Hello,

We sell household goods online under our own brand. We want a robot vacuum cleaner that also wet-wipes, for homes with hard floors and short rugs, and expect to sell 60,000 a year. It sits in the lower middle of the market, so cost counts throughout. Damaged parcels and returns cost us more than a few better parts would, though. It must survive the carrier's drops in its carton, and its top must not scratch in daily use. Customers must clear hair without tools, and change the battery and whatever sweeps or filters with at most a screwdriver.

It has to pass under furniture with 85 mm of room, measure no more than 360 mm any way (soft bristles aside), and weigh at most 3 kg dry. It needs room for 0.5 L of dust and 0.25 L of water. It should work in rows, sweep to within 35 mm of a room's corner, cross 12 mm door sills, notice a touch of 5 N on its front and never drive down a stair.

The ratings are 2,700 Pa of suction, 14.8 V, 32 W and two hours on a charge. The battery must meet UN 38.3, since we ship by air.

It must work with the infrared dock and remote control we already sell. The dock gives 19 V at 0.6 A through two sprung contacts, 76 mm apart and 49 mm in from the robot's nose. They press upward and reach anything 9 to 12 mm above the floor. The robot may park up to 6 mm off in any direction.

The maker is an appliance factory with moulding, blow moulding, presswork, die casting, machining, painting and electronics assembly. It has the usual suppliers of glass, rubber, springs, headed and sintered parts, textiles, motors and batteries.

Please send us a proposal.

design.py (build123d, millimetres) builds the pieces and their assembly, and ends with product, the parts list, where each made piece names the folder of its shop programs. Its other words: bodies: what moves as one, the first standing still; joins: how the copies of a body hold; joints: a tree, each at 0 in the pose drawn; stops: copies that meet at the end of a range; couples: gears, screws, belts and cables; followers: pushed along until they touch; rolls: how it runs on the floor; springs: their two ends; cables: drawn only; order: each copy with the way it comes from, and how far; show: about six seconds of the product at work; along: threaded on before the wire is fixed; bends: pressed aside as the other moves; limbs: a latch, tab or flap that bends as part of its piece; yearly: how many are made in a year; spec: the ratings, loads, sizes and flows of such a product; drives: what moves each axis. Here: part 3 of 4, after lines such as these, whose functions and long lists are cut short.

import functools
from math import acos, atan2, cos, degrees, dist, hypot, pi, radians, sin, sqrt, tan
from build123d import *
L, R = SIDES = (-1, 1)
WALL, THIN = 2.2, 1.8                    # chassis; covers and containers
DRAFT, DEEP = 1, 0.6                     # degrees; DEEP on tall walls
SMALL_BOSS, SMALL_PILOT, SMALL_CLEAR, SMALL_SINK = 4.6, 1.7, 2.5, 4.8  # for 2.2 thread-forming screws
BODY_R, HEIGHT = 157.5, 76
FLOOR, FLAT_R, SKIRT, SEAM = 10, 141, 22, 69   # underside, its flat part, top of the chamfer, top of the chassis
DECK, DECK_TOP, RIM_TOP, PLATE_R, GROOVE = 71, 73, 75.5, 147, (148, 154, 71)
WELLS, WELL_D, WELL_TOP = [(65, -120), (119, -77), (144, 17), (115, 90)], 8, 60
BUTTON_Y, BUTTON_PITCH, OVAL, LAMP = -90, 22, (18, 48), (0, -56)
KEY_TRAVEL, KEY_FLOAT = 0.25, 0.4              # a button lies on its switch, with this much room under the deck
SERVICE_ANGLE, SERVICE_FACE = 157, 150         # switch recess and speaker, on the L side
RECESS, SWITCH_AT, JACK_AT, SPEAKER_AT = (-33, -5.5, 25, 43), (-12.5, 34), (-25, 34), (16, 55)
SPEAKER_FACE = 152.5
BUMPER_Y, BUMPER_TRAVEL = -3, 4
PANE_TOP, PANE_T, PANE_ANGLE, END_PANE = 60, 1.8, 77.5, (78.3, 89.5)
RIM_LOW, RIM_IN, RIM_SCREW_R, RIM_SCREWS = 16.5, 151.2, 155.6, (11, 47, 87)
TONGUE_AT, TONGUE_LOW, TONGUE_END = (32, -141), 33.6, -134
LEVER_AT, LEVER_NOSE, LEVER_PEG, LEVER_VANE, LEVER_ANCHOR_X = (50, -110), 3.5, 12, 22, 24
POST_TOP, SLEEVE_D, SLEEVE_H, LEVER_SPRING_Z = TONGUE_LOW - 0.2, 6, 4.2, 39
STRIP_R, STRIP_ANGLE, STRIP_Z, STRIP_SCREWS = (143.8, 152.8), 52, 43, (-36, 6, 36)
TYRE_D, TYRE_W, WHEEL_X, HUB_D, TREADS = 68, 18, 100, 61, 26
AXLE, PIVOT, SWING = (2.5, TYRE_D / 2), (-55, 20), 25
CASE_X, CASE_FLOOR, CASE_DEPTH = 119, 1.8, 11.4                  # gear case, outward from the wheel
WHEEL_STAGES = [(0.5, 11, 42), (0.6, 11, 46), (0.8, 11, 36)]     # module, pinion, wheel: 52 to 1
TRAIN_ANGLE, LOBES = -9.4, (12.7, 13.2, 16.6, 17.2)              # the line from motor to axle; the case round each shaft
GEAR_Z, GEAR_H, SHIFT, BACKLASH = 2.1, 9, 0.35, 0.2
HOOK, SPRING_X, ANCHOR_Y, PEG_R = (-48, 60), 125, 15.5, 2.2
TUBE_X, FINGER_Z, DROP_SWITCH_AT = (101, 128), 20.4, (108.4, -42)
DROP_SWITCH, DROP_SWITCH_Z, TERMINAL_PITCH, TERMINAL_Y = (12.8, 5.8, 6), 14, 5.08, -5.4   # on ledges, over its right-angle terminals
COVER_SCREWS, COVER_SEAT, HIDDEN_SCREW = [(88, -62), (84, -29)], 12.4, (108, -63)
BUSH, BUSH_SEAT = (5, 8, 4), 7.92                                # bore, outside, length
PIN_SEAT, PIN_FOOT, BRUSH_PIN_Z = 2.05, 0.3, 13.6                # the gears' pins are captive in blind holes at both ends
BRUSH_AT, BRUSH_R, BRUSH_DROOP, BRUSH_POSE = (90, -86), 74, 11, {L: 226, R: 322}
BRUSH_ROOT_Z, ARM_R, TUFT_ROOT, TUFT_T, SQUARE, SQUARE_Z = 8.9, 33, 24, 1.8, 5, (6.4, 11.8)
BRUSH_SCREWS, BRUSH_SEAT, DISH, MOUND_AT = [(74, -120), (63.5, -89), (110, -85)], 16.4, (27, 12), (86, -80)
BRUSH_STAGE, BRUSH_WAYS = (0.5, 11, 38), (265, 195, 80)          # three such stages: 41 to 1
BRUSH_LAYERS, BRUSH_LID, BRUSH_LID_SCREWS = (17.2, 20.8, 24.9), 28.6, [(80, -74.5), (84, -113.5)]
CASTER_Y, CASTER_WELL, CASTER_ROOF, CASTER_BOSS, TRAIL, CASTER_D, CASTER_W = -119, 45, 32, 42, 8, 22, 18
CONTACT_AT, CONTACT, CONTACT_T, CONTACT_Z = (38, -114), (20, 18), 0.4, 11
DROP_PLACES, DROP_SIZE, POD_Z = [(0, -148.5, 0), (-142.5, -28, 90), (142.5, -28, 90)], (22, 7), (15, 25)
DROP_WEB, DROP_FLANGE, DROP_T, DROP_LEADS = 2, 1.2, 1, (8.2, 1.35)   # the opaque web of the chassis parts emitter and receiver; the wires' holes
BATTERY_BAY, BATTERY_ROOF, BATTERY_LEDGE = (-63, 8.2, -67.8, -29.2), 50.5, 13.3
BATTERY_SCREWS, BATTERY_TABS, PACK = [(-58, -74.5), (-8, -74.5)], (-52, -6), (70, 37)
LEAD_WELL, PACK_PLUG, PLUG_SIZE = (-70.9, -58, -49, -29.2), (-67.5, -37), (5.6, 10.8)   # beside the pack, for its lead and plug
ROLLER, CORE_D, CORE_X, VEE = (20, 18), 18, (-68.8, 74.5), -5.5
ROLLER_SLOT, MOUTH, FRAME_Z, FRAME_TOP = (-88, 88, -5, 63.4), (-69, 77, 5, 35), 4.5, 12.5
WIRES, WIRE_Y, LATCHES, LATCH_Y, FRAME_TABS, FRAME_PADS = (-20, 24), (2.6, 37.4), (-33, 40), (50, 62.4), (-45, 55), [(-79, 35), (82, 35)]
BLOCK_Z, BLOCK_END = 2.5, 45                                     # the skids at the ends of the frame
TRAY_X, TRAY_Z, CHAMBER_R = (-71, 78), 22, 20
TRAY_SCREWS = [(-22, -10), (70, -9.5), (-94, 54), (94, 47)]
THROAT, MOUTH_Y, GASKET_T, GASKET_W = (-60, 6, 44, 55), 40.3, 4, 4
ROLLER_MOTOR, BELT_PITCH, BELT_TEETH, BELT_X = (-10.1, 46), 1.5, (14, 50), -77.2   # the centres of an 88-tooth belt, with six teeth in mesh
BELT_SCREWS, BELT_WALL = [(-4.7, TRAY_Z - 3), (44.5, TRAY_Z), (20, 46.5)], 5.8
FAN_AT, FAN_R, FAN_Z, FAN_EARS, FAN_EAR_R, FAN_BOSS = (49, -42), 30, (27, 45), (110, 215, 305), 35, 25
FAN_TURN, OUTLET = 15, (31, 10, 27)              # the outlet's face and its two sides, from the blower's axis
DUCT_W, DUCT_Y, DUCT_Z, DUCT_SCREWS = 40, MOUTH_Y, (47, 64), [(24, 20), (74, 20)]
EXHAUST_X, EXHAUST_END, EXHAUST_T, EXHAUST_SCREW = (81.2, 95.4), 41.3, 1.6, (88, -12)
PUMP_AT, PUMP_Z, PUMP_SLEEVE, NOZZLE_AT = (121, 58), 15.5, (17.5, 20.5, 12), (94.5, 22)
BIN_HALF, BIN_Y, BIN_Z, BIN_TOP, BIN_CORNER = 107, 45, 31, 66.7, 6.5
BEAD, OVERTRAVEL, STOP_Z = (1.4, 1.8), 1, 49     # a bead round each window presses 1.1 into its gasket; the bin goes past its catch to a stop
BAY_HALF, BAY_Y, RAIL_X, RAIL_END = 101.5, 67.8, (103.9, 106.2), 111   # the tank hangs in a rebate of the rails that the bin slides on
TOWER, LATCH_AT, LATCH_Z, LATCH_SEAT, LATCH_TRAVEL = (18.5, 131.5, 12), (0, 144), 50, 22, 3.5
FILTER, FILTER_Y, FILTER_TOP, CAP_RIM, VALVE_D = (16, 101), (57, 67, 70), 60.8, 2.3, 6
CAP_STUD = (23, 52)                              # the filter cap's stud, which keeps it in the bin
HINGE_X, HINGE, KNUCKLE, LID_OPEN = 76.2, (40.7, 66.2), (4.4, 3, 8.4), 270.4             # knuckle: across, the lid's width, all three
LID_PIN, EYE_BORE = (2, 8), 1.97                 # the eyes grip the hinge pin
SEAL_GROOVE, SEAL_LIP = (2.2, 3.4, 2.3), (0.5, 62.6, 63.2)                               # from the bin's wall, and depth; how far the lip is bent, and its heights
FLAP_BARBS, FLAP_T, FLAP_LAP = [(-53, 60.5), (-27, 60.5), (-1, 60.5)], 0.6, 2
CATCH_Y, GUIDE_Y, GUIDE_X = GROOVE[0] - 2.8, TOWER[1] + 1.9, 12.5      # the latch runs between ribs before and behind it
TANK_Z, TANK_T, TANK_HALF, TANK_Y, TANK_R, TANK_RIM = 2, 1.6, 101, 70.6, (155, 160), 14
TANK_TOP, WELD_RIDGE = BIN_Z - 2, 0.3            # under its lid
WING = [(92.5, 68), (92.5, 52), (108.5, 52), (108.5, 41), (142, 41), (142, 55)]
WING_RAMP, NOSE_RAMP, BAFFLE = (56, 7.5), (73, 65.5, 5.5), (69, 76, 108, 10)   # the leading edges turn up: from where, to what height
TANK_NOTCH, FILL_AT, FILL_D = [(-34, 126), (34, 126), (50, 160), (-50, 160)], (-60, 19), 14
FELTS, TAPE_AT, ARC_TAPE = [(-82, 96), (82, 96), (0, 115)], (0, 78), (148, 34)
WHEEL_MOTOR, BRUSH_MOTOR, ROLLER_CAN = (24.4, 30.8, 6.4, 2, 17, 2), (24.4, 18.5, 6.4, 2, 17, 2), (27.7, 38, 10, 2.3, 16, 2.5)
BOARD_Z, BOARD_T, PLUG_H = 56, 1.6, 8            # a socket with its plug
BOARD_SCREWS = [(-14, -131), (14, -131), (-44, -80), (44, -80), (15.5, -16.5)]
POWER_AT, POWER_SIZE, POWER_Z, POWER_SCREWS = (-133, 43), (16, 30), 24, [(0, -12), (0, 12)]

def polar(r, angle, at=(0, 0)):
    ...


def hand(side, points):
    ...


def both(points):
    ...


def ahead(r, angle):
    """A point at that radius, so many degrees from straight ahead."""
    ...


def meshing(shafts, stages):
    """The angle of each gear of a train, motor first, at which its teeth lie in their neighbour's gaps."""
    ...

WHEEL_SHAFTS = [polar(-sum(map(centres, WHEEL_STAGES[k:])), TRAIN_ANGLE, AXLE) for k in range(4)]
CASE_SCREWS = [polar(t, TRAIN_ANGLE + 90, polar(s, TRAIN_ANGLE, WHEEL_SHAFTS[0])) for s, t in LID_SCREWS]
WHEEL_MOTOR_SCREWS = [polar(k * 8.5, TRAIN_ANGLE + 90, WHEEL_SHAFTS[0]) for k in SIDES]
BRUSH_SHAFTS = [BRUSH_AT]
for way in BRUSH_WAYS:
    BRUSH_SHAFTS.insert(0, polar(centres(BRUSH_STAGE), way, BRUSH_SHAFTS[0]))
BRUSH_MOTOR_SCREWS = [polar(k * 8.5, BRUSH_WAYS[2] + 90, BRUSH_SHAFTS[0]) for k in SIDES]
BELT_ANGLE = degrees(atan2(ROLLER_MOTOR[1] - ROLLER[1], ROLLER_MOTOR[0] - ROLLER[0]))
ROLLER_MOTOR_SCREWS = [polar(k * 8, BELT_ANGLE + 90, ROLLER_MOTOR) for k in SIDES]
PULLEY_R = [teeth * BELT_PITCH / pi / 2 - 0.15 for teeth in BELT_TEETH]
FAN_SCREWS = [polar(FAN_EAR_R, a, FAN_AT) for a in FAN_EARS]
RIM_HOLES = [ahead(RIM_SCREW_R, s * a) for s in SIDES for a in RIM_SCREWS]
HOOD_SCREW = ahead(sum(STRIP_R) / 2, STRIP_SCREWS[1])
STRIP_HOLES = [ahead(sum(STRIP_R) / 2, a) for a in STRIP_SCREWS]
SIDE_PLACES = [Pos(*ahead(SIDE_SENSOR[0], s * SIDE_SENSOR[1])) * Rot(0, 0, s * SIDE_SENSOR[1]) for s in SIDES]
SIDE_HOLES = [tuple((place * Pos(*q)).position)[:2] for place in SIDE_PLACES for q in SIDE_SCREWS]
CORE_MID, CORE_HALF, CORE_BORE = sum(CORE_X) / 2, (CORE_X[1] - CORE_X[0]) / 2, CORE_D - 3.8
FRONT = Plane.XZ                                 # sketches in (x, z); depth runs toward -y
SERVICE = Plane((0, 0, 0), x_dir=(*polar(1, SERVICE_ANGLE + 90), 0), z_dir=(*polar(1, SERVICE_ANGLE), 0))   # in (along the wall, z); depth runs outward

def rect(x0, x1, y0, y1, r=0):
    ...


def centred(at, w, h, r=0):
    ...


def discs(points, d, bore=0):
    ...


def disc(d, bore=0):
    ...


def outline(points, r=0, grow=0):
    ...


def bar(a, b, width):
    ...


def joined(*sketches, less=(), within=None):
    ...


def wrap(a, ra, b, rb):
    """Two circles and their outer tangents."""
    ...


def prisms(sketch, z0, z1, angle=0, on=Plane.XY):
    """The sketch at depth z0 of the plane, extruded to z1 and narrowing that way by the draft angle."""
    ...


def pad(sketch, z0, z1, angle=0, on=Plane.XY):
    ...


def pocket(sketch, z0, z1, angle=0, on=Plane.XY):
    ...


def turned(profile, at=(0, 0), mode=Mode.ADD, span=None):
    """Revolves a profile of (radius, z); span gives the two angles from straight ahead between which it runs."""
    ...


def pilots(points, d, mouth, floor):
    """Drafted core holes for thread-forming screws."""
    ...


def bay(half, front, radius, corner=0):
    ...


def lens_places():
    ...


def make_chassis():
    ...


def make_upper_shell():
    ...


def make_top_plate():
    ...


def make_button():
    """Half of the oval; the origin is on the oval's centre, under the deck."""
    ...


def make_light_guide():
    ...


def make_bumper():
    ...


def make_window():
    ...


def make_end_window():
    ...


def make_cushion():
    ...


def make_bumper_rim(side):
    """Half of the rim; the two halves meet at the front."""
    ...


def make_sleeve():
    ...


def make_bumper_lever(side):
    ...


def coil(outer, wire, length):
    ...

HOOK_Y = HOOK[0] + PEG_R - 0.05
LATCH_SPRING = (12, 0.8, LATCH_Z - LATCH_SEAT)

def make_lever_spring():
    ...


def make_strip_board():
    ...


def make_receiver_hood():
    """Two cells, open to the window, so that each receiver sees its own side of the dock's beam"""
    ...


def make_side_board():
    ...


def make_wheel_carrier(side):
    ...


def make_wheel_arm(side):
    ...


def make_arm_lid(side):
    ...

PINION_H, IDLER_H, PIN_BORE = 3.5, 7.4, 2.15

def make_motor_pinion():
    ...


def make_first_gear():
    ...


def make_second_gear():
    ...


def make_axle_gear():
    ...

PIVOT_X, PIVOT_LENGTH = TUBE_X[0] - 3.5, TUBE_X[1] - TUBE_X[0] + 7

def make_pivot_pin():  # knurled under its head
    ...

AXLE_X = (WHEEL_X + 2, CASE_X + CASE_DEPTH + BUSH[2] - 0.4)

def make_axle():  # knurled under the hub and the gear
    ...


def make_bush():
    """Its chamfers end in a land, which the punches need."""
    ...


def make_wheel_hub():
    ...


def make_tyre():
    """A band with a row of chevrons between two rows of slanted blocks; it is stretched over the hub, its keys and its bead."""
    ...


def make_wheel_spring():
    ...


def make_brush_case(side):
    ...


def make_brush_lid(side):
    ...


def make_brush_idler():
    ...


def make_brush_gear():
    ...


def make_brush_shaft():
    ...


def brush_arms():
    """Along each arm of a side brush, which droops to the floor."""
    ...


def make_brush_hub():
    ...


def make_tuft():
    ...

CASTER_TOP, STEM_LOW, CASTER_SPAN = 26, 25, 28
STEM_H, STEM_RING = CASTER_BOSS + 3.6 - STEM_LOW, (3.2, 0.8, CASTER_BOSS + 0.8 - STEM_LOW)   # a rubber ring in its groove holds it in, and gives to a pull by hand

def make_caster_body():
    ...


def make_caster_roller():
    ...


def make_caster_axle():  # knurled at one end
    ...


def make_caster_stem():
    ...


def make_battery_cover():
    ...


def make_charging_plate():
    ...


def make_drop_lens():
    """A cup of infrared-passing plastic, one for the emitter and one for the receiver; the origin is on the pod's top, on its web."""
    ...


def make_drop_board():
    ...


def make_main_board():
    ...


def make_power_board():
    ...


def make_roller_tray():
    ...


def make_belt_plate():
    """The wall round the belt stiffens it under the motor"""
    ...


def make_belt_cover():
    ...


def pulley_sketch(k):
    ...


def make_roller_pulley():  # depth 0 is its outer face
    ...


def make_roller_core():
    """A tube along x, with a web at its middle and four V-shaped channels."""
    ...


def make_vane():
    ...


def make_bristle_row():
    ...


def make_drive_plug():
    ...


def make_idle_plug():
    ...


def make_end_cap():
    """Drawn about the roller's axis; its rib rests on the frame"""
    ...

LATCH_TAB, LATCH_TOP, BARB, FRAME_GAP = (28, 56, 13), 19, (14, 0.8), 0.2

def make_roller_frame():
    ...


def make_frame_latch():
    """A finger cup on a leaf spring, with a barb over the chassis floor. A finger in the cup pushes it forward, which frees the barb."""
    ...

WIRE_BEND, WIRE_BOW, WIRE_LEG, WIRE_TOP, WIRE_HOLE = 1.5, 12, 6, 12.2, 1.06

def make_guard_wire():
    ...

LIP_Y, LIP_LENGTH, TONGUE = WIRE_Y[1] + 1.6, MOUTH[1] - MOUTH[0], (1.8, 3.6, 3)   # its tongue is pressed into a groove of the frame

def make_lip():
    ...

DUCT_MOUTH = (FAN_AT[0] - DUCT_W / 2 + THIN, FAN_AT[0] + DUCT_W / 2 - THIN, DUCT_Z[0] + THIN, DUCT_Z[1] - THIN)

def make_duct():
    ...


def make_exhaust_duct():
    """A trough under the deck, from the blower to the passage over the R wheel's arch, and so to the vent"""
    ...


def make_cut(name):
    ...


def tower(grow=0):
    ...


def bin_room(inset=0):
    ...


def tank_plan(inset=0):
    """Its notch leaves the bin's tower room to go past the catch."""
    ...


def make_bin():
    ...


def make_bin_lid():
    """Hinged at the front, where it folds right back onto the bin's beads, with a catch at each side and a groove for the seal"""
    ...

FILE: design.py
def make_bin_seal():
    """Its foot is pressed into the lid's groove, and the bin's wall bends its thin lip up"""
    (g0, g1, _), (bent, low, high) = SEAL_GROOVE, SEAL_LIP
    with BuildPart() as p:
        pad(joined(bin_room(g0 - 0.05), less=[bin_room(g1 + 0.05)]), low, BIN_TOP)
        pad(joined(bin_room(-bent), less=[bin_room(g1)]), low, high)
    return p.part


def make_filter_cap():
    """Plugs the clean-air chamber and holds the filters in, when the bin is emptied"""
    (f0, f1), (fy0, _, fy1), top = FILTER, FILTER_Y, FILTER_TOP + 1.4
    with BuildPart() as p:
        pad(joined(rect(f0 - 2, BIN_HALF, BIN_Y, fy1 + 1.7), within=bin_room(0.1)), FILTER_TOP, top)
        pad(joined(rect(f0 - 0.5, BIN_HALF, BIN_Y, fy0 + 0.1), less=[joined(rect(f0 + 1, BIN_HALF, BIN_Y, fy0 - 1.4), within=bin_room(1.4))], within=bin_room(-0.1)), FILTER_TOP + 0.2, FILTER_TOP - CAP_RIM)
        turned([(0, FILTER_TOP), (2, FILTER_TOP), (2, FILTER_TOP - 5), (1.3, FILTER_TOP - 6.5), (0, FILTER_TOP - 6.5)], CAP_STUD)
        pad(centred(((f0 + f1) / 2, fy0 + 2), 24, 1.6), top, BIN_TOP - 0.3, DRAFT)
    return p.part


def make_inlet_flap():
    """Hangs inside the dirt inlet on three barbs; the air opens it. The origin is on the middle barb, on the face that lies on the wall"""
    x, z = FLAP_BARBS[1]
    with BuildPart() as p:
        pad(rect(THROAT[0] - FLAP_LAP - x, THROAT[1] + FLAP_LAP - x, THROAT[2] - FLAP_LAP - z, 1.7, 1), 0, -FLAP_T)
        for u, _ in FLAP_BARBS:
            turned([(0, 0), (0.95, 0), (0.95, THIN + 0.05), (1.25, THIN + 0.05), (0.6, THIN + 1.2), (0, THIN + 1.2)], (u - x, 0))
    return p.part


def make_bin_latch():
    """A thumb shelf with a ramped catch that stands behind the rim of the upper shell."""
    with BuildPart() as p:
        pad(joined(rect(-15, 15, TOWER[1] + 2.4, 165), within=disc(2 * BODY_R - 0.6)), LATCH_Z, LATCH_Z + 2, DRAFT)
        pad(joined(rect(-14.8, 14.8, 150, 165), within=disc(2 * BODY_R - 1, 2 * BODY_R - 4.4)), LATCH_Z + 2, LATCH_Z + 5, DRAFT)
        pad(rect(-14, 14, TOWER[1] + 3, CATCH_Y, 1), LATCH_Z + 2, DECK - 0.8, DEEP)
        pocket(joined(*(rect(s * 0.7, s * 12.2, TOWER[1] + 4.8, CATCH_Y - 1.8) for s in SIDES)), DECK, LATCH_Z + 2, DEEP)
        pocket(outline([(TOWER[1], BIN_TOP - 1), (CATCH_Y - 1, DECK - 0.8), (TOWER[1], DECK)]), -15, 15, on=Plane.YZ)
        for s in SIDES:
            pad(rect(s * 10.2, s * 11.8, GUIDE_Y + 0.15, TOWER[1] + 4), LATCH_Z, BIN_TOP - 0.5)
            pocket(rect(s * (GUIDE_X - 0.1), s * 16, CATCH_Y, CATCH_Y + 2.5), LATCH_Z, LATCH_Z + 2)
        pad(discs([LATCH_AT], 5), LATCH_Z, LATCH_SEAT - THIN, 0.5)
        pilots([LATCH_AT], SMALL_PILOT, LATCH_SEAT - THIN, LATCH_SEAT + 7)
    return p.part


def make_latch_spring():
    return coil(*LATCH_SPRING)


def make_tank():
    """A drawer under the bin, left out for dry cleaning."""
    (r0, r1), floor, top = TANK_R, TANK_Z + TANK_T, TANK_TOP - WELD_RIDGE
    (wing_y, wing_z), (nose_y, tip_y, tip_z), (half, y0, y1, high) = WING_RAMP, NOSE_RAMP, BAFFLE
    (step, _), (_, first), (end, rim) = WING[0], WING[3], WING[-1]
    with BuildPart() as p:
        turned([(0, TANK_Z), (r0, TANK_Z), (r1, TANK_RIM - 1.5), (r1, TANK_RIM), (r1 - 1.7, TANK_RIM), (r1 - 1.7, TANK_RIM - 1), (r0 - 1, floor), (0, floor)])
        with BuildPart():
            pad(joined(*(outline(hand(s, [(127, rim), (165, rim), (165, rim + TANK_T), (127 + TANK_T, rim + TANK_T), (127 + TANK_T, 98), (127, 98)])) for s in SIDES),
                       *(bar(ahead(r0 - 3, a), ahead(r1, a), 1.2) for a in (138.6, 221.4))), TANK_Z + 1, FLOOR - 0.6, DRAFT)
            pad(tank_plan(), TANK_Z + 1, top, DEEP)
            with BuildPart(mode=Mode.SUBTRACT):
                pad(tank_plan(TANK_T + 0.3), top, floor, DEEP)
                turned([(r0 - 1, floor), (r1 - 1.7, TANK_RIM - 1), (170, TANK_RIM - 1), (170, 0), (r0 - 1, 0)], mode=Mode.SUBTRACT)
                pocket(outline(TANK_NOTCH, 2, TANK_T), TANK_Z, TOWER[2] + TANK_T, DRAFT)
            turned([(0, 0), (r0 - 2, 0), (r1 - 0.5, TANK_RIM - 1.2), (r1 - 0.5, BIN_Z), (0, BIN_Z)], mode=Mode.INTERSECT)
        pocket(joined(rect(-170, 170, -170, rim), rect(-step, step, 0, TANK_Y)), 0, BIN_Z)
        for s in SIDES:
            with BuildPart():
                pad(outline([(first, wing_z), (wing_y - 1, TANK_Z), (wing_y, TANK_Z), (wing_y, floor), (wing_y - 1, floor), (first, wing_z + TANK_T)]), s * 90, s * 170, on=Plane.YZ)
                add(prisms(outline(hand(s, [(step, 70), *WING[1:-1], (end, 70)]), 3.5), 0, FLOOR), mode=Mode.INTERSECT)
        pad(outline([(tip_y, tip_z), (TANK_Y, TANK_Z + 1), (TANK_Y + 1, TANK_Z + 1), (TANK_Y + 1, floor + 1), (tip_y, tip_z + TANK_T)]), -step, step, on=Plane.YZ)
        pocket(outline([(tip_y, tip_z), (nose_y, TANK_Z), (nose_y, 0), (tip_y, 0)]), -step, step, on=Plane.YZ)
        pad(joined(rect(-half, half, y0 - 10, y1, 6), less=[rect(1.4 - half, half - 1.4, y0 - 10, y1 - 1.4, 4.6), rect(-170, 170, 0, y0)]), floor, high, DRAFT)
        pocket(outline(TANK_NOTCH, 2), TANK_Z - 1, TOWER[2], DRAFT)
        pocket(Pos(0, -OVERTRAVEL) * tower(), TANK_Z, TANK_RIM + 0.5)
        pad(joined(*(rect(s * 27.5, s * 30, BAY_Y, TANK_Y + 1) for s in SIDES)), tip_z - 0.5, 20, DEEP)   # stops on the chassis
        pocket(discs(FELTS, 1.2), TANK_Z, floor)                                                    # drip holes
        pocket(joined(discs([FILL_AT], FILL_D), discs([NOZZLE_AT], VALVE_D + 0.1)), -TANK_Y + 1, -TANK_Y - 3, on=FRONT)
    return p.part


def make_tank_lid():
    """Its sides hang in the rails. A tongue locates it, and a ridge all round melts into an airtight ultrasonic weld"""
    with BuildPart() as p:
        pad(joined(bay(RAIL_X[0] - 0.3, TANK_Y + 0.2, BODY_R - 0.4, 2.5), less=[Pos(0, -OVERTRAVEL) * tower(0.2)]), TANK_TOP, TANK_TOP + TANK_T)
        pad(joined(tank_plan(TANK_T + 0.4), less=[tank_plan(TANK_T + 1.8)]), TANK_TOP, TANK_TOP - 2, DRAFT)
        pad(joined(tank_plan(0.8), less=[tank_plan(1.4)]), TANK_TOP, TANK_TOP - WELD_RIDGE, 35)   # drawn standing on it, as before the weld
    return p.part


def make_fill_plug():
    r = FILL_D / 2
    with BuildPart() as p:
        turned([(0, 0), (r + 2.5, 0), (r + 2.5, 1.5), (r + 0.2, 1.5), (r + 0.2, 5), (r - 0.6, 6.5), (r - 1.8, 6.5), (r - 1.8, 1.5), (0, 1.5)])
        pad(rect(r, r + 10, -3, 3, 1.5), 0, 1.5)
    return p.part


def make_air_nozzle():
    """Buttoned into a hole of the chassis, at depth -2 to 0; it plugs into the tank's valve"""
    with BuildPart() as p:
        turned([(0.7, -7), (1.5, -7), (1.6, -3.4), (3, -3.4), (3, -2.2), (2.3, -2.2), (2.3, 0.1), (3, 0.1), (3, 1.3), (1.9, 1.3), (1.75, 5), (1.3, 6), (0.7, 6)])
    return p.part


def make_pump_sleeve():
    with BuildPart() as p:
        extrude(disc(PUMP_SLEEVE[1], PUMP_SLEEVE[0]), PUMP_SLEEVE[2])
    return p.part


# ---------------------------------------------------------------- bought parts
def screw(d, length, head, high, point=True):
    """Pan head with a cross recess; thread-forming screws have a point."""
    tip = [(0.25, -length), (d / 2, 0.8 * d - length)] if point else [(d / 2 - 0.25, -length), (d / 2, 0.25 - length)]
    with BuildPart() as p:
        turned([(0, -length), *tip, (d / 2, 0), (head / 2, 0), (head / 2, 0.55 * high), (head / 3, high), (0, high)])
        pocket(joined(centred((0, 0), d, d / 4), centred((0, 0), d / 4, d)), high, 0.45 * high)
    return p.part


def ring(bore, outside, width):
    with BuildPart() as p:
        extrude(disc(outside, bore), width)
    return p.part


def dowel(d, length):
    with BuildPart() as p:
        extrude(disc(d), length)
        chamfer(p.edges().filter_by(GeomType.CIRCLE), d / 10)
    return p.part


def make_lid_pin():  # its knurl bites into the bin's outer eye
    with BuildPart() as p:
        add(dowel(*LID_PIN))
        with BuildSketch(Plane.XY.offset(LID_PIN[1] - 2.3)):
            with PolarLocations(LID_PIN[0] / 2 - 0.1, 12):
                RegularPolygon(0.18, 3)
        extrude(amount=2)
    return p.part


def motor_can(d, length, boss, shaft, pitch, thread, encoder=False):
    """Front face at z = 0, with two tapped holes; two solder tags on the tail, and an encoder board if asked for."""
    with BuildPart() as p:
        pad(disc(d), 0, -length)
        fillet(p.edges().filter_by(GeomType.CIRCLE), 0.8)
        pad(disc(boss), 0, 1.5)
        pad(joined(*(centred((0, s * 8), 2.5, 0.6) for s in SIDES)), -length, -length - 3)
        if encoder:
            pad(disc(20), -length - 1.2, -length - 2.4)
            pad(centred((8, 0), 3, 4), -length - 2.4, -length - 5.5)
        pocket(disc(shaft + 0.1), 2, -length - 3)
        pocket(discs([(s * pitch / 2, 0) for s in SIDES], thread), 0, -4)
    return p.part


def motor_rotor(length, shaft, reach, encoder=False):
    with BuildPart() as p:
        pad(disc(shaft), reach, -length - (5.5 if encoder else 0))
        if encoder:
            pad(disc(12), -length - 3.2, -length - 5.5)
    return p.part


def make_motor_pulley():
    with BuildPart() as p:
        pad(pulley_sketch(0), 0, 4.6)
        for face, back in ((0, -0.5), (4.6, 5.1)):
            pad(disc(2 * PULLEY_R[0] + 2.4), face, back)
        pocket(disc(2.27), -1, 6)
    return p.part


def make_belt():
    with BuildPart() as p:
        extrude(joined(wrap(ROLLER, PULLEY_R[1] + 0.7, ROLLER_MOTOR, PULLEY_R[0] + 0.7), less=[wrap(ROLLER, PULLEY_R[1], ROLLER_MOTOR, PULLEY_R[0])]), 4, dir=(0, 0, 1))
    return p.part


def make_blower():
    low, top = FAN_Z
    with BuildPart() as p:
        pad(joined(disc(2 * FAN_R), Rot(0, 0, FAN_TURN) * rect(0, *OUTLET)), low, top)
        pad(joined(*(bar(polar(25, a), polar(FAN_EAR_R, a), 9.4) for a in FAN_EARS)), low, low + 2)
        pad(disc(34), low, low - 12)
        pocket(joined(disc(2 * FAN_R - 3), Rot(0, 0, FAN_TURN) * rect(0, OUTLET[0] + 1, OUTLET[1] + 1.5, OUTLET[2] - 1.5)), low + 2, top - 1.5)
        pocket(disc(30), top - 2, top)
        pocket(disc(3.1), low - 10, low + 3)
        pocket(discs([polar(FAN_EAR_R, a) for a in FAN_EARS], 6), low, low + 2)
    return p.part


def make_impeller():
    low, top = FAN_Z
    with BuildPart() as p:
        pad(disc(3), low - 9.8, low + 3)
        pad(disc(50), low + 3, low + 4.2)
        pad(joined(*(outline([polar(12, a), polar(25, a + 40), polar(25, a + 43), polar(12, a + 6)]) for a in range(0, 360, 40))), low + 4.2, top - 3.4)
        pad(disc(50, 28), top - 3.4, top - 2.4)
    return p.part


def make_grommet():
    with BuildPart() as p:
        turned([(2, 0), (4, 0), (4, 2), (3, 2), (3, 4), (4, 4), (4, 6), (2, 6)])
    return p.part


def make_spacer():
    """Takes the screw's force past the grommet."""
    with BuildPart() as p:
        turned([(1.4, 0), (2, 0), (2, 6), (3.5, 6), (3.5, 6.5), (1.4, 6.5)])
    return p.part


def make_valve():
    """Lets the pump's air into the tank, and no water out."""
    with BuildPart() as p:
        turned([(2.3, -0.8), (3.75, -0.8), (3.75, 0), (VALVE_D / 2, 0), (VALVE_D / 2, 7), (1, 11), (0, 11), (0, 5), (1.65, 5), (1.65, 0)])
    return p.part


def panel_wings(half, wall):
    """Two sprung wings on a body that reaches to y = half each way, which open behind a wall that thick."""
    for s in SIDES:
        pocket(rect(s * (half - 1.4), s * half, -wall - 4, -wall), -1.8, 1.8, on=Plane.YZ)
        pad(outline([(s * (half - 0.6), -wall - 4.2), (s * half, -wall - 4.2), (s * (half + 0.6), -wall), (s * half, -wall)]), -1.5, 1.5, on=Plane.YZ)


def make_pack_plug():
    """Socket and plug together; the socket's collar is at z = 0."""
    with BuildPart() as p:
        pad(centred((0, 0), *PLUG_SIZE), 16, -7)
        pad(centred((0, 0), PLUG_SIZE[0], PLUG_SIZE[1] + 2.4), 0, 1.2)
        panel_wings(PLUG_SIZE[1] / 2, WALL + 0.05)
    return p.part


def make_pack():
    """Four wrapped 18650 cells."""
    with BuildPart() as p:
        pad(centred((0, 0), PACK[1], PACK[1], 9.2), -PACK[0] / 2, PACK[0] / 2, on=Plane.YZ)
        fillet(p.edges().filter_by(Axis.X, reverse=True), 1.5)
    return p.part


def make_hepa_filter():
    w, h, t = FILTER[1] - FILTER[0], FILTER_TOP - BIN_Z - THIN, FILTER_Y[1] - FILTER_Y[0]
    fold = [(-w / 2 + 2.5 + (w - 5) * k / 28, 1.4 if k % 2 else t - 2.6) for k in range(29)]
    with BuildPart() as p:
        pad(joined(centred((0, 0), w, h), less=[centred((0, 0), w - 6, h - 6)]), 0, t)
        pad(outline(fold + [(x, z + 1.2) for x, z in fold[::-1]]), -h / 2 + 2, h / 2 - 2, on=FRONT)
    return p.part


def make_pump():
    with BuildPart() as p:
        turned([(0, 0), (9, 0), (9, 22), (8.4, 22), (8.4, 23), (9, 23), (9, 34), (1.5, 34), (1.5, 39), (0, 39)])
    return p.part


def make_speaker():
    with BuildPart() as p:
        turned([(0, -1), (9.6, -1), (9.6, 0), (11.5, 0), (11.5, -2.4), (6.5, -3), (6.5, -5), (0, -5)])
    return p.part


def make_main_switch():
    with BuildPart() as p:
        pad(centred((0, 0), 10.5, 15, 0.8), 0, 1.5)
        pad(outline([(-5, 1.5), (5, 1.5), (5, 4), (0, 2.6), (-5, 2.2)]), -3.5, 3.5, on=Plane.YZ)
        pad(centred((0, 0), 8.6, 13.2), 0, -11)
        panel_wings(6.6, 2.05)
        pad(joined(*(centred((0, y), 3.6, 0.6) for y in (-2.5, 2.5))), -11, -16)
    return p.part


def make_jack():
    with BuildPart() as p:
        turned([(0, 0.5), (1, 0.5), (1, -8), (2.8, -8), (2.8, 1.5), (5, 1.5), (5, 0), (4, 0), (4, -12), (0, -12)])
        pad(joined(*(centred((0, y), 2, 0.5) for y in (-2, 2))), -12, -16)
    return p.part


def make_jack_nut():
    with BuildPart() as p:
        with BuildSketch():
            RegularPolygon(5, 6, major_radius=False)
            Circle(4, mode=Mode.SUBTRACT)
        extrude(amount=-2)
    return p.part


def switch_body(w, h, high, d):
    with BuildPart() as p:
        pad(centred((0, 0), w, h), 0, high)
        pocket(disc(d + 0.1), high, 1.2)
    return p.part


def make_drop_switch():
    with BuildPart() as p:
        add(switch_body(*DROP_SWITCH, 2))
        for k in (-1, 0, 1):
            pad(outline([(0.2, 0), (0.2, -1.4), (TERMINAL_Y, -1.4), (TERMINAL_Y, -1), (-0.2, -1), (-0.2, 0)]), k * TERMINAL_PITCH - 0.45, k * TERMINAL_PITCH + 0.45, on=Plane.YZ)
    return p.part


def make_caster_ring():
    bore, section, _ = STEM_RING
    with BuildPart() as p:
        Torus((bore + section) / 2, section / 2)
    return p.part


def plunger(d, low, top):
    with BuildPart() as p:
        pad(disc(d), low, top)
    return p.part


def make_gate():
    with BuildPart() as p:
        pad(centred((0, 0), 6, 12), 0, -10)
        pocket(centred((0, 0), 7, 3.6), -2.5, -10)
    return p.part


# ---------------------------------------------------------------- places
UP = Rot(180, 0, 0)                              # a screw that goes in from below
TAG = {L: "L", R: "R"}


def outward(side, at, x):
    """At a point (y, z) of the side view, with z along the axles, outward on that side."""
    return Location(Plane((side * x, *at), x_dir=(0, side, 0), z_dir=(side, 0, 0)))


def spun(side, angle):
    return Rot(0, 0, angle if side == R else 180 - angle)


def across(at, x):
    return outward(R, at, x)


def rearward(x, y, z):
    return Pos(x, y, z) * Rot(-90, 0, 0)


def over(side, at, z):
    return Pos(side * at[0], at[1], z)


WHEEL_ANGLES, BRUSH_ANGLES = meshing(WHEEL_SHAFTS, WHEEL_STAGES), meshing(BRUSH_SHAFTS, [BRUSH_STAGE] * 3)
GEAR_X, LID_X, BOARD_TOP, BRUSH_MOTOR_Z = CASE_X + GEAR_Z, CASE_X + CASE_DEPTH, BOARD_Z + BOARD_T, BRUSH_LID + 2
BUMPER, CASTER = Pos(0, BUMPER_Y), Pos(0, CASTER_Y) * Rot(0, 0, 180)
SWITCH_PLACE, JACK_PLACE = (Location(SERVICE) * Pos(*at, SERVICE_FACE) for at in (SWITCH_AT, JACK_AT))
ROLLER_MOTOR_AT = outward(L, ROLLER_MOTOR, -TRAY_X[0]) * spun(L, BELT_ANGLE + 90)
DROP_BOARDS = [Pos(x, y, POD_Z[1] + DROP_FLANGE + DROP_T) * Rot(0, 0, a) * UP for x, y, a in DROP_PLACES]
ROW_ANGLES = (-60, 120, 30, 210)                 # the two vanes, then the two rows of bristles
FILTER_AT = (sum(FILTER) / 2, (BIN_Z + THIN + FILTER_TOP) / 2)
FLAP_AT = (FLAP_BARBS[1][0], BIN_Y + THIN + (BIN_TOP - FLAP_BARBS[1][1]) * tan(radians(DEEP)), FLAP_BARBS[1][1])


def wheel_motor_at(s):
    """Its encoder's outlet faces down, toward the arm's pivot."""
    return outward(s, WHEEL_SHAFTS[0], CASE_X) * spun(s, TRAIN_ANGLE - 90)


def brush_motor_at(s):
    return over(s, BRUSH_SHAFTS[0], BRUSH_MOTOR_Z) * spun(s, BRUSH_WAYS[2] + 90) * UP


def brush_at(s):
    return over(s, BRUSH_AT, 0) * Rot(0, 0, BRUSH_POSE[s])


def in_front(x, z, y):
    return Pos(x, y, z) * Location(FRONT)


def window_at(window, y):
    return in_front((window[0] + window[1]) / 2, (window[2] + window[3]) / 2, y)


def tufts_at():
    return [brush_at(s) * arm for s in SIDES for arm in brush_arms()]


# Every screw: its size, and for each job its places.
SCREWS = {
    "Screw 2.6x8": {
        **{f"wheel cover {TAG[s]}": [over(s, q, COVER_SEAT) * UP for q in COVER_SCREWS] for s in SIDES},
        **{f"carrier {TAG[s]}": [over(s, HIDDEN_SCREW, 22)] for s in SIDES},
        **{f"brush case {TAG[s]}": [over(s, q, BRUSH_SEAT) * UP for q in BRUSH_SCREWS] for s in SIDES},
        "tray": [Pos(*q, TRAY_Z + 2) for q in TRAY_SCREWS]},
    "Screw 2.6x10": {
        "tongues": [over(s, TONGUE_AT, POST_TOP + SLEEVE_H) for s in SIDES],
        "levers": [over(s, LEVER_AT, POST_TOP + SLEEVE_H) for s in SIDES],
        "shell": [Pos(*q, WELL_TOP - 2) * UP for q in both(WELLS)]},
    "Screw 2.6x13": {"blower": [Pos(*q, FAN_BOSS + 6.5) for q in FAN_SCREWS]},
    "Screw 2.2x6.5": {
        **{f"arm lid {TAG[s]}": [outward(s, q, LID_X + THIN) for q in CASE_SCREWS] for s in SIDES},
        **{f"brush lid {TAG[s]}": [over(s, q, BRUSH_MOTOR_Z) for q in BRUSH_LID_SCREWS] for s in SIDES},
        "rim": [BUMPER * Pos(*q, RIM_LOW + 1.7) * UP for q in RIM_HOLES],
        "strip": [BUMPER * Pos(*q, STRIP_Z + BOARD_T) for q in STRIP_HOLES if q != HOOD_SCREW],
        "side boards": [BUMPER * Pos(*q, STRIP_Z + BOARD_T) for q in SIDE_HOLES],
        "exhaust": [Pos(*EXHAUST_SCREW, FAN_Z[0] + EXHAUST_T)],
        "main board": [Pos(*q, BOARD_TOP) for q in BOARD_SCREWS],
        "power board": [Pos(*POWER_AT) * Pos(*q, POWER_Z + BOARD_T) for q in POWER_SCREWS],
        "battery cover": [Pos(*q, FLOOR + 1.9) * UP for q in BATTERY_SCREWS],
        "duct": [Pos(*q, DUCT_Z[0] + 3.6) for q in DUCT_SCREWS],
        "frame latches": [Pos(x + LATCH_TAB[0], LATCH_TAB[1], LATCH_TAB[2] + 1.5) for x in LATCHES],
        "bin latch": [Pos(*LATCH_AT, LATCH_SEAT - THIN - 0.5) * UP]},
    "Screw 2.2x9.5": {"hood": [BUMPER * Pos(*HOOD_SCREW, STRIP_Z + BOARD_T + 1.2)]},
    "Screw 2.2x13": {"belt cover": [across(q, TRAY_X[0] - BELT_WALL - 1.6) * UP for q in BELT_SCREWS]},
    "Screw M2x4": {
        **{f"wheel motor {TAG[s]}": [outward(s, q, CASE_X + CASE_FLOOR) for q in WHEEL_MOTOR_SCREWS] for s in SIDES},
        **{f"brush motor {TAG[s]}": [over(s, q, BRUSH_LID) * UP for q in BRUSH_MOTOR_SCREWS] for s in SIDES}},
    "Screw M2x5": {f"brush {TAG[s]}": [over(s, BRUSH_AT, SQUARE_Z[0] - 1.5) * UP] for s in SIDES},
    "Screw M2.5x5": {"roller motor": [across(q, TRAY_X[0] - 2) * UP for q in ROLLER_MOTOR_SCREWS]},
}


def screwed(size, *shape):
    part = screw(*shape)
    return [place * part for places in SCREWS[size].values() for place in places]


def screws(job):
    """The names of the screws that do this job."""
    for size, jobs in SCREWS.items():
        if job in jobs:
            first = sum(len(jobs[j]) for j in list(jobs)[:list(jobs).index(job)])
            return [f"{size}-{first + k + 1}" for k in range(len(jobs[job]))]


def each(part, places):
    return [place * part for place in places]


if __name__ == "__main__":
    assembly = Compound(children=[
        Pos() * make_chassis(),  # Chassis-1
        Pos() * make_upper_shell(),  # Upper shell-1
        Pos(0, 0, DECK_TOP) * make_top_plate(),  # Top plate-1
        *each(make_button(), [Pos(0, BUTTON_Y, DECK) * Rot(0, 0, a) for a in (180, 0)]),  # Button
        Pos(*LAMP, DECK) * make_light_guide(),  # Light guide-1
        BUMPER * make_bumper(),  # Bumper-1
        BUMPER * make_window(),  # Window-1
        *each(make_end_window(), [BUMPER * Rot(0, 0, s * sum(END_PANE) / 2) for s in SIDES]),  # End window
        BUMPER * make_cushion(),  # Cushion-1
        BUMPER * make_bumper_rim(L),  # Bumper rim L-1
        BUMPER * make_bumper_rim(R),  # Bumper rim R-1
        BUMPER * Pos(0, 0, STRIP_Z) * make_strip_board(),  # Sensor strip-1
        BUMPER * Pos(0, 0, STRIP_Z + BOARD_T) * make_receiver_hood(),  # Receiver hood-1
        *each(make_side_board(), [BUMPER * Pos(0, 0, STRIP_Z) * place for place in SIDE_PLACES]),  # Side board
        *each(make_sleeve(), [over(s, q, POST_TOP) for q in (TONGUE_AT, LEVER_AT) for s in SIDES]),  # Sleeve
        over(L, LEVER_AT, TONGUE_LOW) * make_bumper_lever(L),  # Bumper lever L-1
        over(R, LEVER_AT, TONGUE_LOW) * make_bumper_lever(R),  # Bumper lever R-1
        *each(make_lever_spring(), [outward(s, (LEVER_AT[1] + LEVER_PEG, LEVER_SPRING_Z), LEVER_ANCHOR_X + 1.73) for s in SIDES]),  # Lever spring
        *each(make_gate(), [over(s, (LEVER_AT[0], LEVER_AT[1] + LEVER_VANE), BOARD_Z) for s in SIDES]),  # Light gate
        Pos() * make_wheel_carrier(L),  # Wheel carrier L-1
        Pos() * make_wheel_carrier(R),  # Wheel carrier R-1
        outward(L, (0, 0), CASE_X) * make_wheel_arm(L),  # Wheel arm L-1
        outward(R, (0, 0), CASE_X) * make_wheel_arm(R),  # Wheel arm R-1
        outward(L, (0, 0), LID_X) * make_arm_lid(L),  # Arm lid L-1
        outward(R, (0, 0), LID_X) * make_arm_lid(R),  # Arm lid R-1
        *each(make_pivot_pin(), [outward(s, PIVOT, PIVOT_X) for s in SIDES]),  # Pivot pin
        *each(motor_can(*WHEEL_MOTOR, True), map(wheel_motor_at, SIDES)),  # Wheel motor
        *each(motor_rotor(WHEEL_MOTOR[1], 2, GEAR_Z + PINION_H, True), map(wheel_motor_at, SIDES)),  # Wheel rotor
        *each(make_motor_pinion(), [outward(s, WHEEL_SHAFTS[0], GEAR_X) * spun(s, 0) for s in SIDES] + [over(s, BRUSH_SHAFTS[0], BRUSH_LAYERS[2]) * spun(s, 0) for s in SIDES]),  # Motor pinion
        *each(make_first_gear(), [outward(s, WHEEL_SHAFTS[1], GEAR_X) * spun(s, WHEEL_ANGLES[1]) for s in SIDES]),  # First gear
        *each(make_second_gear(), [outward(s, WHEEL_SHAFTS[2], GEAR_X + GEAR_H) * spun(s, WHEEL_ANGLES[2]) * UP for s in SIDES]),  # Second gear
        *each(make_axle_gear(), [outward(s, AXLE, GEAR_X) * spun(s, WHEEL_ANGLES[3]) for s in SIDES]),  # Axle gear
        *each(dowel(2, 14), [outward(s, q, CASE_X + PIN_FOOT) for s in SIDES for q in WHEEL_SHAFTS[1:3]]),  # Wheel gear pin
        *each(make_axle(), [outward(s, AXLE, AXLE_X[0]) for s in SIDES]),  # Axle
        *each(make_bush(), [outward(s, AXLE, x) for s in SIDES for x in (CASE_X - 6, LID_X)] + [over(s, BRUSH_AT, BRUSH_LAYERS[0] - 0.3 - BUSH[2]) for s in SIDES]),  # Bush

        *each(make_wheel_hub(), [outward(s, AXLE, WHEEL_X) for s in SIDES]),  # Wheel hub
        *each(make_tyre(), [across(AXLE, s * (WHEEL_X + TYRE_W / 2)) * Rot(0, 0, -90) for s in SIDES]),  # Tyre
        *each(make_wheel_spring(), [rearward(s * SPRING_X, HOOK_Y, HOOK[1]) for s in SIDES]),  # Wheel spring
        *each(make_drop_switch(), [over(s, DROP_SWITCH_AT, DROP_SWITCH_Z) for s in SIDES]),  # Drop switch
        *each(plunger(2, 2, FINGER_Z + 0.8 - DROP_SWITCH_Z), [over(s, DROP_SWITCH_AT, DROP_SWITCH_Z) for s in SIDES]),  # Drop plunger
        Pos() * make_brush_case(L),  # Brush case L-1
        Pos() * make_brush_case(R),  # Brush case R-1
        Pos(0, 0, BRUSH_LID) * make_brush_lid(L),  # Brush lid L-1
        Pos(0, 0, BRUSH_LID) * make_brush_lid(R),  # Brush lid R-1
        *each(motor_can(*BRUSH_MOTOR), map(brush_motor_at, SIDES)),  # Brush motor
        *each(motor_rotor(BRUSH_MOTOR[1], 2, BRUSH_MOTOR_Z - BRUSH_LAYERS[2]), map(brush_motor_at, SIDES)),  # Brush rotor
        *each(make_brush_idler(), [over(s, BRUSH_SHAFTS[k], BRUSH_LAYERS[2 - k] + IDLER_H) * spun(s, BRUSH_ANGLES[k]) * UP for s in SIDES for k in (1, 2)]),  # Brush idler
        *each(make_brush_gear(), [over(s, BRUSH_AT, BRUSH_LAYERS[0]) * spun(s, BRUSH_ANGLES[3]) for s in SIDES]),  # Brush gear
        *each(dowel(2, 16), [over(s, q, BRUSH_PIN_Z) for s in SIDES for q in BRUSH_SHAFTS[1:3]]),  # Brush gear pin
        *each(make_brush_shaft(), map(brush_at, SIDES)),  # Brush shaft
        *each(make_brush_hub(), map(brush_at, SIDES)),  # Brush hub
        *each(make_tuft(), tufts_at()),  # Tuft
        CASTER * make_caster_body(),  # Caster body-1
        CASTER * across((TRAIL, CASTER_D / 2), 0) * make_caster_roller(),  # Caster roller-1
        CASTER * across((TRAIL, CASTER_D / 2), -CASTER_SPAN / 2) * make_caster_axle(),  # Caster axle-1
        Pos(0, CASTER_Y, STEM_LOW) * make_caster_stem(),  # Caster stem-1
        Pos(0, CASTER_Y, STEM_LOW + STEM_RING[2]) * make_caster_ring(),  # Caster ring-1
        Pos() * make_battery_cover(),  # Battery cover-1
        Pos(sum(BATTERY_BAY[:2]) / 2, sum(BATTERY_BAY[2:]) / 2, BATTERY_LEDGE + PACK[1] / 2) * make_pack(),  # Battery-1
        Pos(*PACK_PLUG, BATTERY_ROOF) * UP * make_pack_plug(),  # Battery plug-1
        *each(make_charging_plate(), [over(s, CONTACT_AT, CONTACT_Z) for s in SIDES]),  # Charging plate
        *each(make_drop_lens(), [Pos(0, 0, POD_Z[1]) * place for place in lens_places()]),  # Drop lens
        *each(make_drop_board(), DROP_BOARDS),  # Drop board
        Pos(0, 0, BOARD_Z) * make_main_board(),  # Main board-1
        Pos(*POWER_AT, POWER_Z) * make_power_board(),  # Power board-1
        *each(switch_body(6, 6, 3.6, 3.4), [Pos(0, BUTTON_Y + s * BUTTON_PITCH / 2, BOARD_TOP) for s in SIDES]),  # Key switch
        *each(plunger(3.4, 1.2 + KEY_TRAVEL, 5), [Pos(0, BUTTON_Y + s * BUTTON_PITCH / 2, BOARD_TOP) for s in SIDES]),  # Key plunger
        SWITCH_PLACE * make_main_switch(),  # Main switch-1
        JACK_PLACE * make_jack(),  # Charging jack-1
        JACK_PLACE * Pos(0, 0, -2) * make_jack_nut(),  # Jack nut-1
        Location(SERVICE) * Pos(*SPEAKER_AT, SPEAKER_FACE - 0.06) * Rot(DEEP, 0, 0) * make_speaker(),  # Speaker-1
        Pos() * make_roller_tray(),  # Roller tray-1
        across((0, 0), TRAY_X[0]) * make_belt_plate(),  # Belt plate-1
        across((0, 0), TRAY_X[0]) * make_belt_cover(),  # Belt cover-1
        ROLLER_MOTOR_AT * motor_can(*ROLLER_CAN),  # Roller motor-1
        ROLLER_MOTOR_AT * motor_rotor(ROLLER_CAN[1], ROLLER_CAN[3], 11.3),  # Roller rotor-1
        ROLLER_MOTOR_AT * Pos(0, 0, 5.9) * make_motor_pulley(),  # Motor pulley-1
        across((0, 0), BELT_X - 4) * make_belt(),  # Belt-1
        across(ROLLER, TRAY_X[0] - 11.4) * make_roller_pulley(),  # Roller pulley-1
        across(ROLLER, TRAY_X[0] - 5.8) * ring(10.4, 16, 5),  # Drive bearing outer-1
        across(ROLLER, TRAY_X[0] - 5.8) * ring(8, 10.3, 5),  # Drive bearing inner-1
        Pos(CORE_MID, *ROLLER) * Rot(ROW_ANGLES[2], 0, 0) * make_roller_core(),  # Roller core-1
        *each(make_vane(), [across(ROLLER, CORE_MID) * Rot(0, 0, a) for a in ROW_ANGLES[:2]]),  # Vane
        *each(make_bristle_row(), [across(ROLLER, CORE_MID) * Rot(0, 0, a) for a in ROW_ANGLES[2:]]),  # Bristle row
        across(ROLLER, CORE_X[0]) * make_drive_plug(),  # Drive plug-1
        across(ROLLER, CORE_X[1]) * UP * make_idle_plug(),  # Idle plug-1
        across(ROLLER, CORE_X[1] - 4.3) * dowel(4, 10),  # Idle pin-1
        across(ROLLER, TRAY_X[1] - 1.6) * ring(5.6, 9, 4),  # Idle bearing outer-1
        across(ROLLER, TRAY_X[1] - 1.6) * ring(4, 5.5, 4),  # Idle bearing inner-1
        across(ROLLER, TRAY_X[1] - 1.6) * make_end_cap(),  # End cap-1
        Pos() * make_roller_frame(),  # Roller frame-1
        *each(make_frame_latch(), [Pos(x, 0) for x in LATCHES]),  # Frame latch
        *each(make_guard_wire(), [Pos(x, WIRE_Y[0], WIRE_TOP) * Rot(0, 0, 90) for x in WIRES]),  # Guard wire
        Pos(MOUTH[0], LIP_Y, FRAME_Z) * make_lip(),  # Lip-1
        *each(make_cut("frame_pad"), [Pos(*q, BLOCK_Z - 1) for q in FRAME_PADS]),  # Frame pad
        Pos(*FAN_AT) * make_blower(),  # Blower-1
        Pos(*FAN_AT) * make_impeller(),  # Impeller-1
        *each(make_grommet(), [Pos(*q, FAN_BOSS) for q in FAN_SCREWS]),  # Grommet
        *each(make_spacer(), [Pos(*q, FAN_BOSS) for q in FAN_SCREWS]),  # Spacer
        Pos(*FAN_AT, FAN_Z[1]) * make_cut("fan_gasket"),  # Fan gasket-1
        Pos() * make_duct(),  # Duct-1
        Pos() * make_exhaust_duct(),  # Exhaust duct-1
        window_at(DUCT_MOUTH, DUCT_Y + GASKET_T) * make_cut("duct_gasket"),  # Duct gasket-1
        window_at(THROAT, MOUTH_Y) * Rot(DEEP, 0, 0) * Pos(0, 0, -GASKET_T) * make_cut("throat_gasket"),  # Throat gasket-1
        Pos(*PUMP_AT, PUMP_Z) * make_pump(),  # Pump-1
        Pos(*PUMP_AT, PUMP_Z) * make_pump_sleeve(),  # Pump sleeve-1
        rearward(NOZZLE_AT[0], BAY_Y, NOZZLE_AT[1]) * make_air_nozzle(),  # Air nozzle-1
        Pos() * make_bin(),  # Bin-1
        Pos() * make_bin_lid(),  # Bin lid-1
        Pos() * make_bin_seal(),  # Bin seal-1
        *each(make_lid_pin(), [outward(s, HINGE, HINGE_X - LID_PIN[1] / 2) for s in SIDES]),  # Lid pin
        Pos(*FLAP_AT) * Rot(DEEP, 0, 0) * Location(FRONT) * make_inlet_flap(),  # Inlet flap-1
        Pos() * make_filter_cap(),  # Filter cap-1
        in_front(*FILTER_AT, FILTER_Y[1]) * make_hepa_filter(),  # HEPA filter-1
        in_front(*FILTER_AT, FILTER_Y[2]) * make_cut("foam_filter"),  # Foam filter-1
        Pos() * make_bin_latch(),  # Bin latch-1
        Pos(*LATCH_AT, LATCH_SEAT) * make_latch_spring(),  # Latch spring-1
        Pos(*LATCH_AT, LATCH_SEAT - THIN - 0.5) * ring(2.7, 6, 0.5),  # Latch washer-1
        Pos() * make_tank(),  # Tank-1
        Pos() * make_tank_lid(),  # Tank lid-1
        rearward(FILL_AT[0], TANK_Y - 1.4, FILL_AT[1]) * make_fill_plug(),  # Fill plug-1
        rearward(NOZZLE_AT[0], TANK_Y + 0.15, NOZZLE_AT[1]) * make_valve(),  # Air valve-1
        *each(make_cut("felt_pad"), [Pos(*q, TANK_Z - 1) for q in FELTS]),  # Felt pad
        Pos(*TAPE_AT, TANK_Z - 1) * make_cut("hook_strip"),  # Hook strip-1
        *each(make_cut("hook_arc"), [Pos(0, 0, TANK_Z - 1) * Rot(0, 0, 180 + s * ARC_TAPE[1]) for s in SIDES]),  # Hook arc
        *screwed("Screw 2.6x8", 2.6, 8, 4.9, 2.1),  # Screw 2.6x8
        *screwed("Screw 2.6x10", 2.6, 10, 4.9, 2.1),  # Screw 2.6x10
        *screwed("Screw 2.6x13", 2.6, 13, 4.9, 2.1),  # Screw 2.6x13
        *screwed("Screw 2.2x6.5", 2.2, 6.5, 4.2, 1.8),  # Screw 2.2x6.5
        *screwed("Screw 2.2x9.5", 2.2, 9.5, 4.2, 1.8),  # Screw 2.2x9.5
        *screwed("Screw 2.2x13", 2.2, 13, 4.2, 1.8),  # Screw 2.2x13
        *screwed("Screw M2x4", 2, 4, 4, 1.6, False),  # Screw M2x4
        *screwed("Screw M2x5", 2, 5, 4, 1.6, False),  # Screw M2x5
        *screwed("Screw M2.5x5", 2.5, 5, 5, 2.1, False),  # Screw M2.5x5
    ])


# ---------------------------------------------------------------- product
BLACK, GREY, PALE, SMOKE, NATURAL = "#1d1d1f plastic", "#2b2b2d plastic", "#c9cacc plastic", "#34363a plastic", "#ecebe4 plastic"
POM = "acetal (POM)"


def made(material, finish, *names, **more):
    return {name: {"folder": name.lower().replace(" ", "_"), "material": material, "finish": finish, **more} for name in names}


def handed_names(*names):
    return [f"{name} {tag}" for name in names for tag in TAG.values()]


def bought(what, finish, material, grams, **more):
    return {"bought": what, "finish": finish, "material": material, "grams": grams, **more}


def motor(name, rotor, what, can, grams):
    holes = [{"male": False, "d": can[5], "pitch": {2: 0.4, 2.5: 0.45}[can[5]], "from": [s * can[4] / 2, 0, 0], "to": [s * can[4] / 2, 0, -4]} for s in SIDES]
    return {name: bought(what, "zinc steel", "steel", grams[0], threads=holes), rotor: bought(what, "steel", "steel", grams[1])}


def unit(fixed, moving, what, grams):
    return {fixed: bought(what, BLACK, "PA6", grams[0]), moving: bought(what, GREY, "PA6", grams[1])}


def n(name, *numbers):
    return [f"{name}-{k}" for k in numbers or (1,)]


pieces = {
    **made("ABS", BLACK, "Chassis", "Bumper", "Receiver hood", "Roller tray", "Roller frame", "Belt cover", "Duct", "Exhaust duct", "Caster roller", "Roller core", "Drive plug", "Idle plug",
           *handed_names("Bumper rim", "Wheel carrier", "Wheel arm", "Arm lid", "Brush case")),
    **made("ABS", GREY, "Upper shell", "Button", "Bin latch"),
    **made("ABS", SMOKE, "Bin", "Bin lid", "Tank", "Tank lid"),
    **made("PC-ABS V0", BLACK, "Battery cover"),
    **made("PC", "#070708 plastic", "Window", "End window", "Drop lens"),
    **made("acrylic", "#8fd4f2 plastic", "Light guide"),
    **made(POM, NATURAL, "Sleeve", "Motor pinion", "Second gear", "Brush gear", "Roller pulley", *handed_names("Bumper lever")),
    **made("PA6", NATURAL, "First gear", "Axle gear", "Brush idler"),
    **made(POM, BLACK, "Caster body", "Wheel hub", "End cap", *handed_names("Brush lid")),
    **made("PA6-GF30", BLACK, "Belt plate"),
    **made(POM, PALE, "Frame latch"),
    **made("TPU", "#8b8c8e plastic", "Tyre"),
    **made("TPU", BLACK, "Brush hub"),
    **made("rubber EPDM", "black rubber", "Cushion", "Vane", "Lip", "Pump sleeve"),
    **made("silicone", PALE, "Bin seal", "Inlet flap", "Filter cap", "Fill plug", "Air nozzle"),
    **made("foam", "black rubber", "Fan gasket", "Duct gasket", "Throat gasket", "Foam filter"),
    **made("felt", "#f2f2f0 paint", "Felt pad"),
    **made("fabric", "#141414 paint", "Hook strip", "Hook arc", "Frame pad"),
    **made("stainless steel 304", "stainless steel", "Guard wire", "Lever spring", "Wheel spring", "Latch spring"),
    **made("cold-heading steel C10C", "nickel", "Axle", "Pivot pin", "Caster stem", "Caster axle"),
    **made("cold-heading steel C10C", "nickel", "Brush shaft", threads=[{"male": False, "d": 2, "pitch": 0.4, "from": [0, 0, SQUARE_Z[0]], "to": [0, 0, SQUARE_Z[0] + 5]}]),
    **made("sintered bronze", "bronze", "Bush"),
    **made("brass C260", "nickel", "Charging plate", set=True),
    **made("FR4", "green paint", "Main board", "Sensor strip", "Side board", "Power board", "Drop board"),
    **motor("Wheel motor", "Wheel rotor", "DC motor 370 12 V 3 W 4300 rpm with knurled shaft and Hall encoder", WHEEL_MOTOR, (53, 2)),
    **motor("Brush motor", "Brush rotor", "DC motor 310 12 V 1 W 6200 rpm with knurled shaft", BRUSH_MOTOR, (27, 0.6)),
    **motor("Roller motor", "Roller rotor", "DC motor 385 12 V 8 W 4300 rpm", ROLLER_CAN, (70, 1.6)),
    **unit("Blower", "Impeller", "brushless motor with centrifugal blower 14.4 V 20 W 2700 Pa with speed signal", (85, 30)),
    **unit("Drop switch", "Drop plunger", "sub-miniature microswitch 30 V 0.1 A with return spring and right-angle terminals", (0.5, 0.05)),
    **unit("Key switch", "Key plunger", "tactile switch 6 x 6 x 5 12 V 50 mA with return spring", (0.25, 0.05)),
    "Top plate": bought("toughened glass 294 x 3, back-printed", "#3a3937 paint", "glass", 500),
    "Light gate": bought("slotted infrared photo-interrupter 3.3 V", BLACK, "PC", 0.6),
    "Battery": bought("lithium-ion battery pack 4S 18650 14.8 V 2600 mAh with protection board and thermistor", "#1f6fd0 plastic", "PVC", 200),
    "Pump": bought("micro diaphragm air pump 5 V 0.5 W", NATURAL, "ABS", 16),
    "Speaker": bought("speaker 23 mm 8 ohm 1 W", BLACK, "ABS", 5),
    "Main switch": bought("snap-in rocker switch KCD11 3 A", BLACK, "PA6", 2),
    "Charging jack": bought("panel DC socket 5.5 x 2.1 M8 24 V 2 A", BLACK, "PA6", 2, threads=[{"male": True, "d": 8, "pitch": 0.75, "from": [0, 0, -1], "to": [0, 0, -12]}]),
    "Jack nut": bought("thin nut M8 x 0.75, 10 across flats", "nickel", "brass", 0.6, threads=[{"male": False, "d": 8, "pitch": 0.75, "from": [0, 0, 0], "to": [0, 0, -2]}]),
    "Battery plug": bought("keyed three-way wire connector 3.0 pitch 8.5 A, snap-in panel socket with plug", BLACK, "PA6", 1.5),
    "Air valve": bought("duckbill check valve cartridge 6 x 12", NATURAL, "ABS", 0.3),
    "Spacer": bought("flanged spacer 4 x 6.5, bore 2.8", "brass", "brass", 0.5),
    "Lid pin": bought("knurled hinge pin 2 x 8, straight knurl at one end", "zinc steel", "steel", 0.2),
    "Caster ring": bought("O-ring 3.2 x 0.8", "black rubber", "rubber NBR", 0.01),
    "Belt": bought("toothed belt 1.5GT 88 teeth 4 mm wide", "black rubber", "rubber", 0.6),
    "Motor pulley": bought("toothed pulley 1.5GT 14 teeth bore 2.3 with two flanges", "brass", "brass", 1.4),
    "Grommet": bought("rubber grommet 8 x 6", "black rubber", "rubber", 0.3),
    "HEPA filter": bought("pleated HEPA filter cassette 85 x 28 x 10 with soft edge seal", "#f4f4f0 paint", "PP", 9),
    "Tuft": bought("tuft of nylon bristles 0.2 x 50", "#6e6d68 plastic", "PA6", 0.3, flexible=True),
    "Bristle row": bought("nylon strip brush 11 x 143, bristles 0.15", "#101012 plastic", "PA6", 3, flexible=True),
    **{name: {"bought": what} for what, names in {
        "BEARING 688": ("Drive bearing outer", "Drive bearing inner"), "BEARING 684": ("Idle bearing outer", "Idle bearing inner"),
        "ISO2338 2x14": ("Wheel gear pin",), "ISO2338 2x16": ("Brush gear pin",), "ISO2338 4x10": ("Idle pin",),
        "ISO7089 M2.5": ("Latch washer",)}.items() for name in names},
    # the metric screws turn or shake, and have a nylon locking patch, which their standard's name leaves out
    **{size: {"bought": ("ISO7045 " if "M" in size else "TAPPING ") + size[6:], "finish": "blackened steel"} for size in SCREWS},
}

X, Y, Z = [1, 0, 0], [0, 1, 0], [0, 0, 1]
ABOVE, BELOW, AHEAD = Z, [0, 0, -1], [0, -1, 0]
LEVER_SWING = 11.7                               # degrees, at the end of the bumper's travel
BIN_OUT, CLIP_SWING, FLAP_SWING = 240, 6, 70


def hinge(name, on, at, axis, **more):
    return {"name": name, "type": "hinge", "on": on, "moves": name, "at": list(at), "axis": axis, **more}


def slide(name, on, at, axis, travel, **more):
    return {"name": name, "type": "slide", "on": on, "moves": name, "at": list(at), "axis": axis, "range": travel, **more}


def stop(joint, at, a, b):
    return {"joint": joint, "at": at, "between": [a, b]}


def put(copies, way, travel=40):
    return {"put": [copies] if isinstance(copies, str) else copies, "from": way, "travel": travel}


def group(name, first, *steps):
    return {"group": name, "steps": [{"put": [first] if isinstance(first, str) else first}, *steps]}
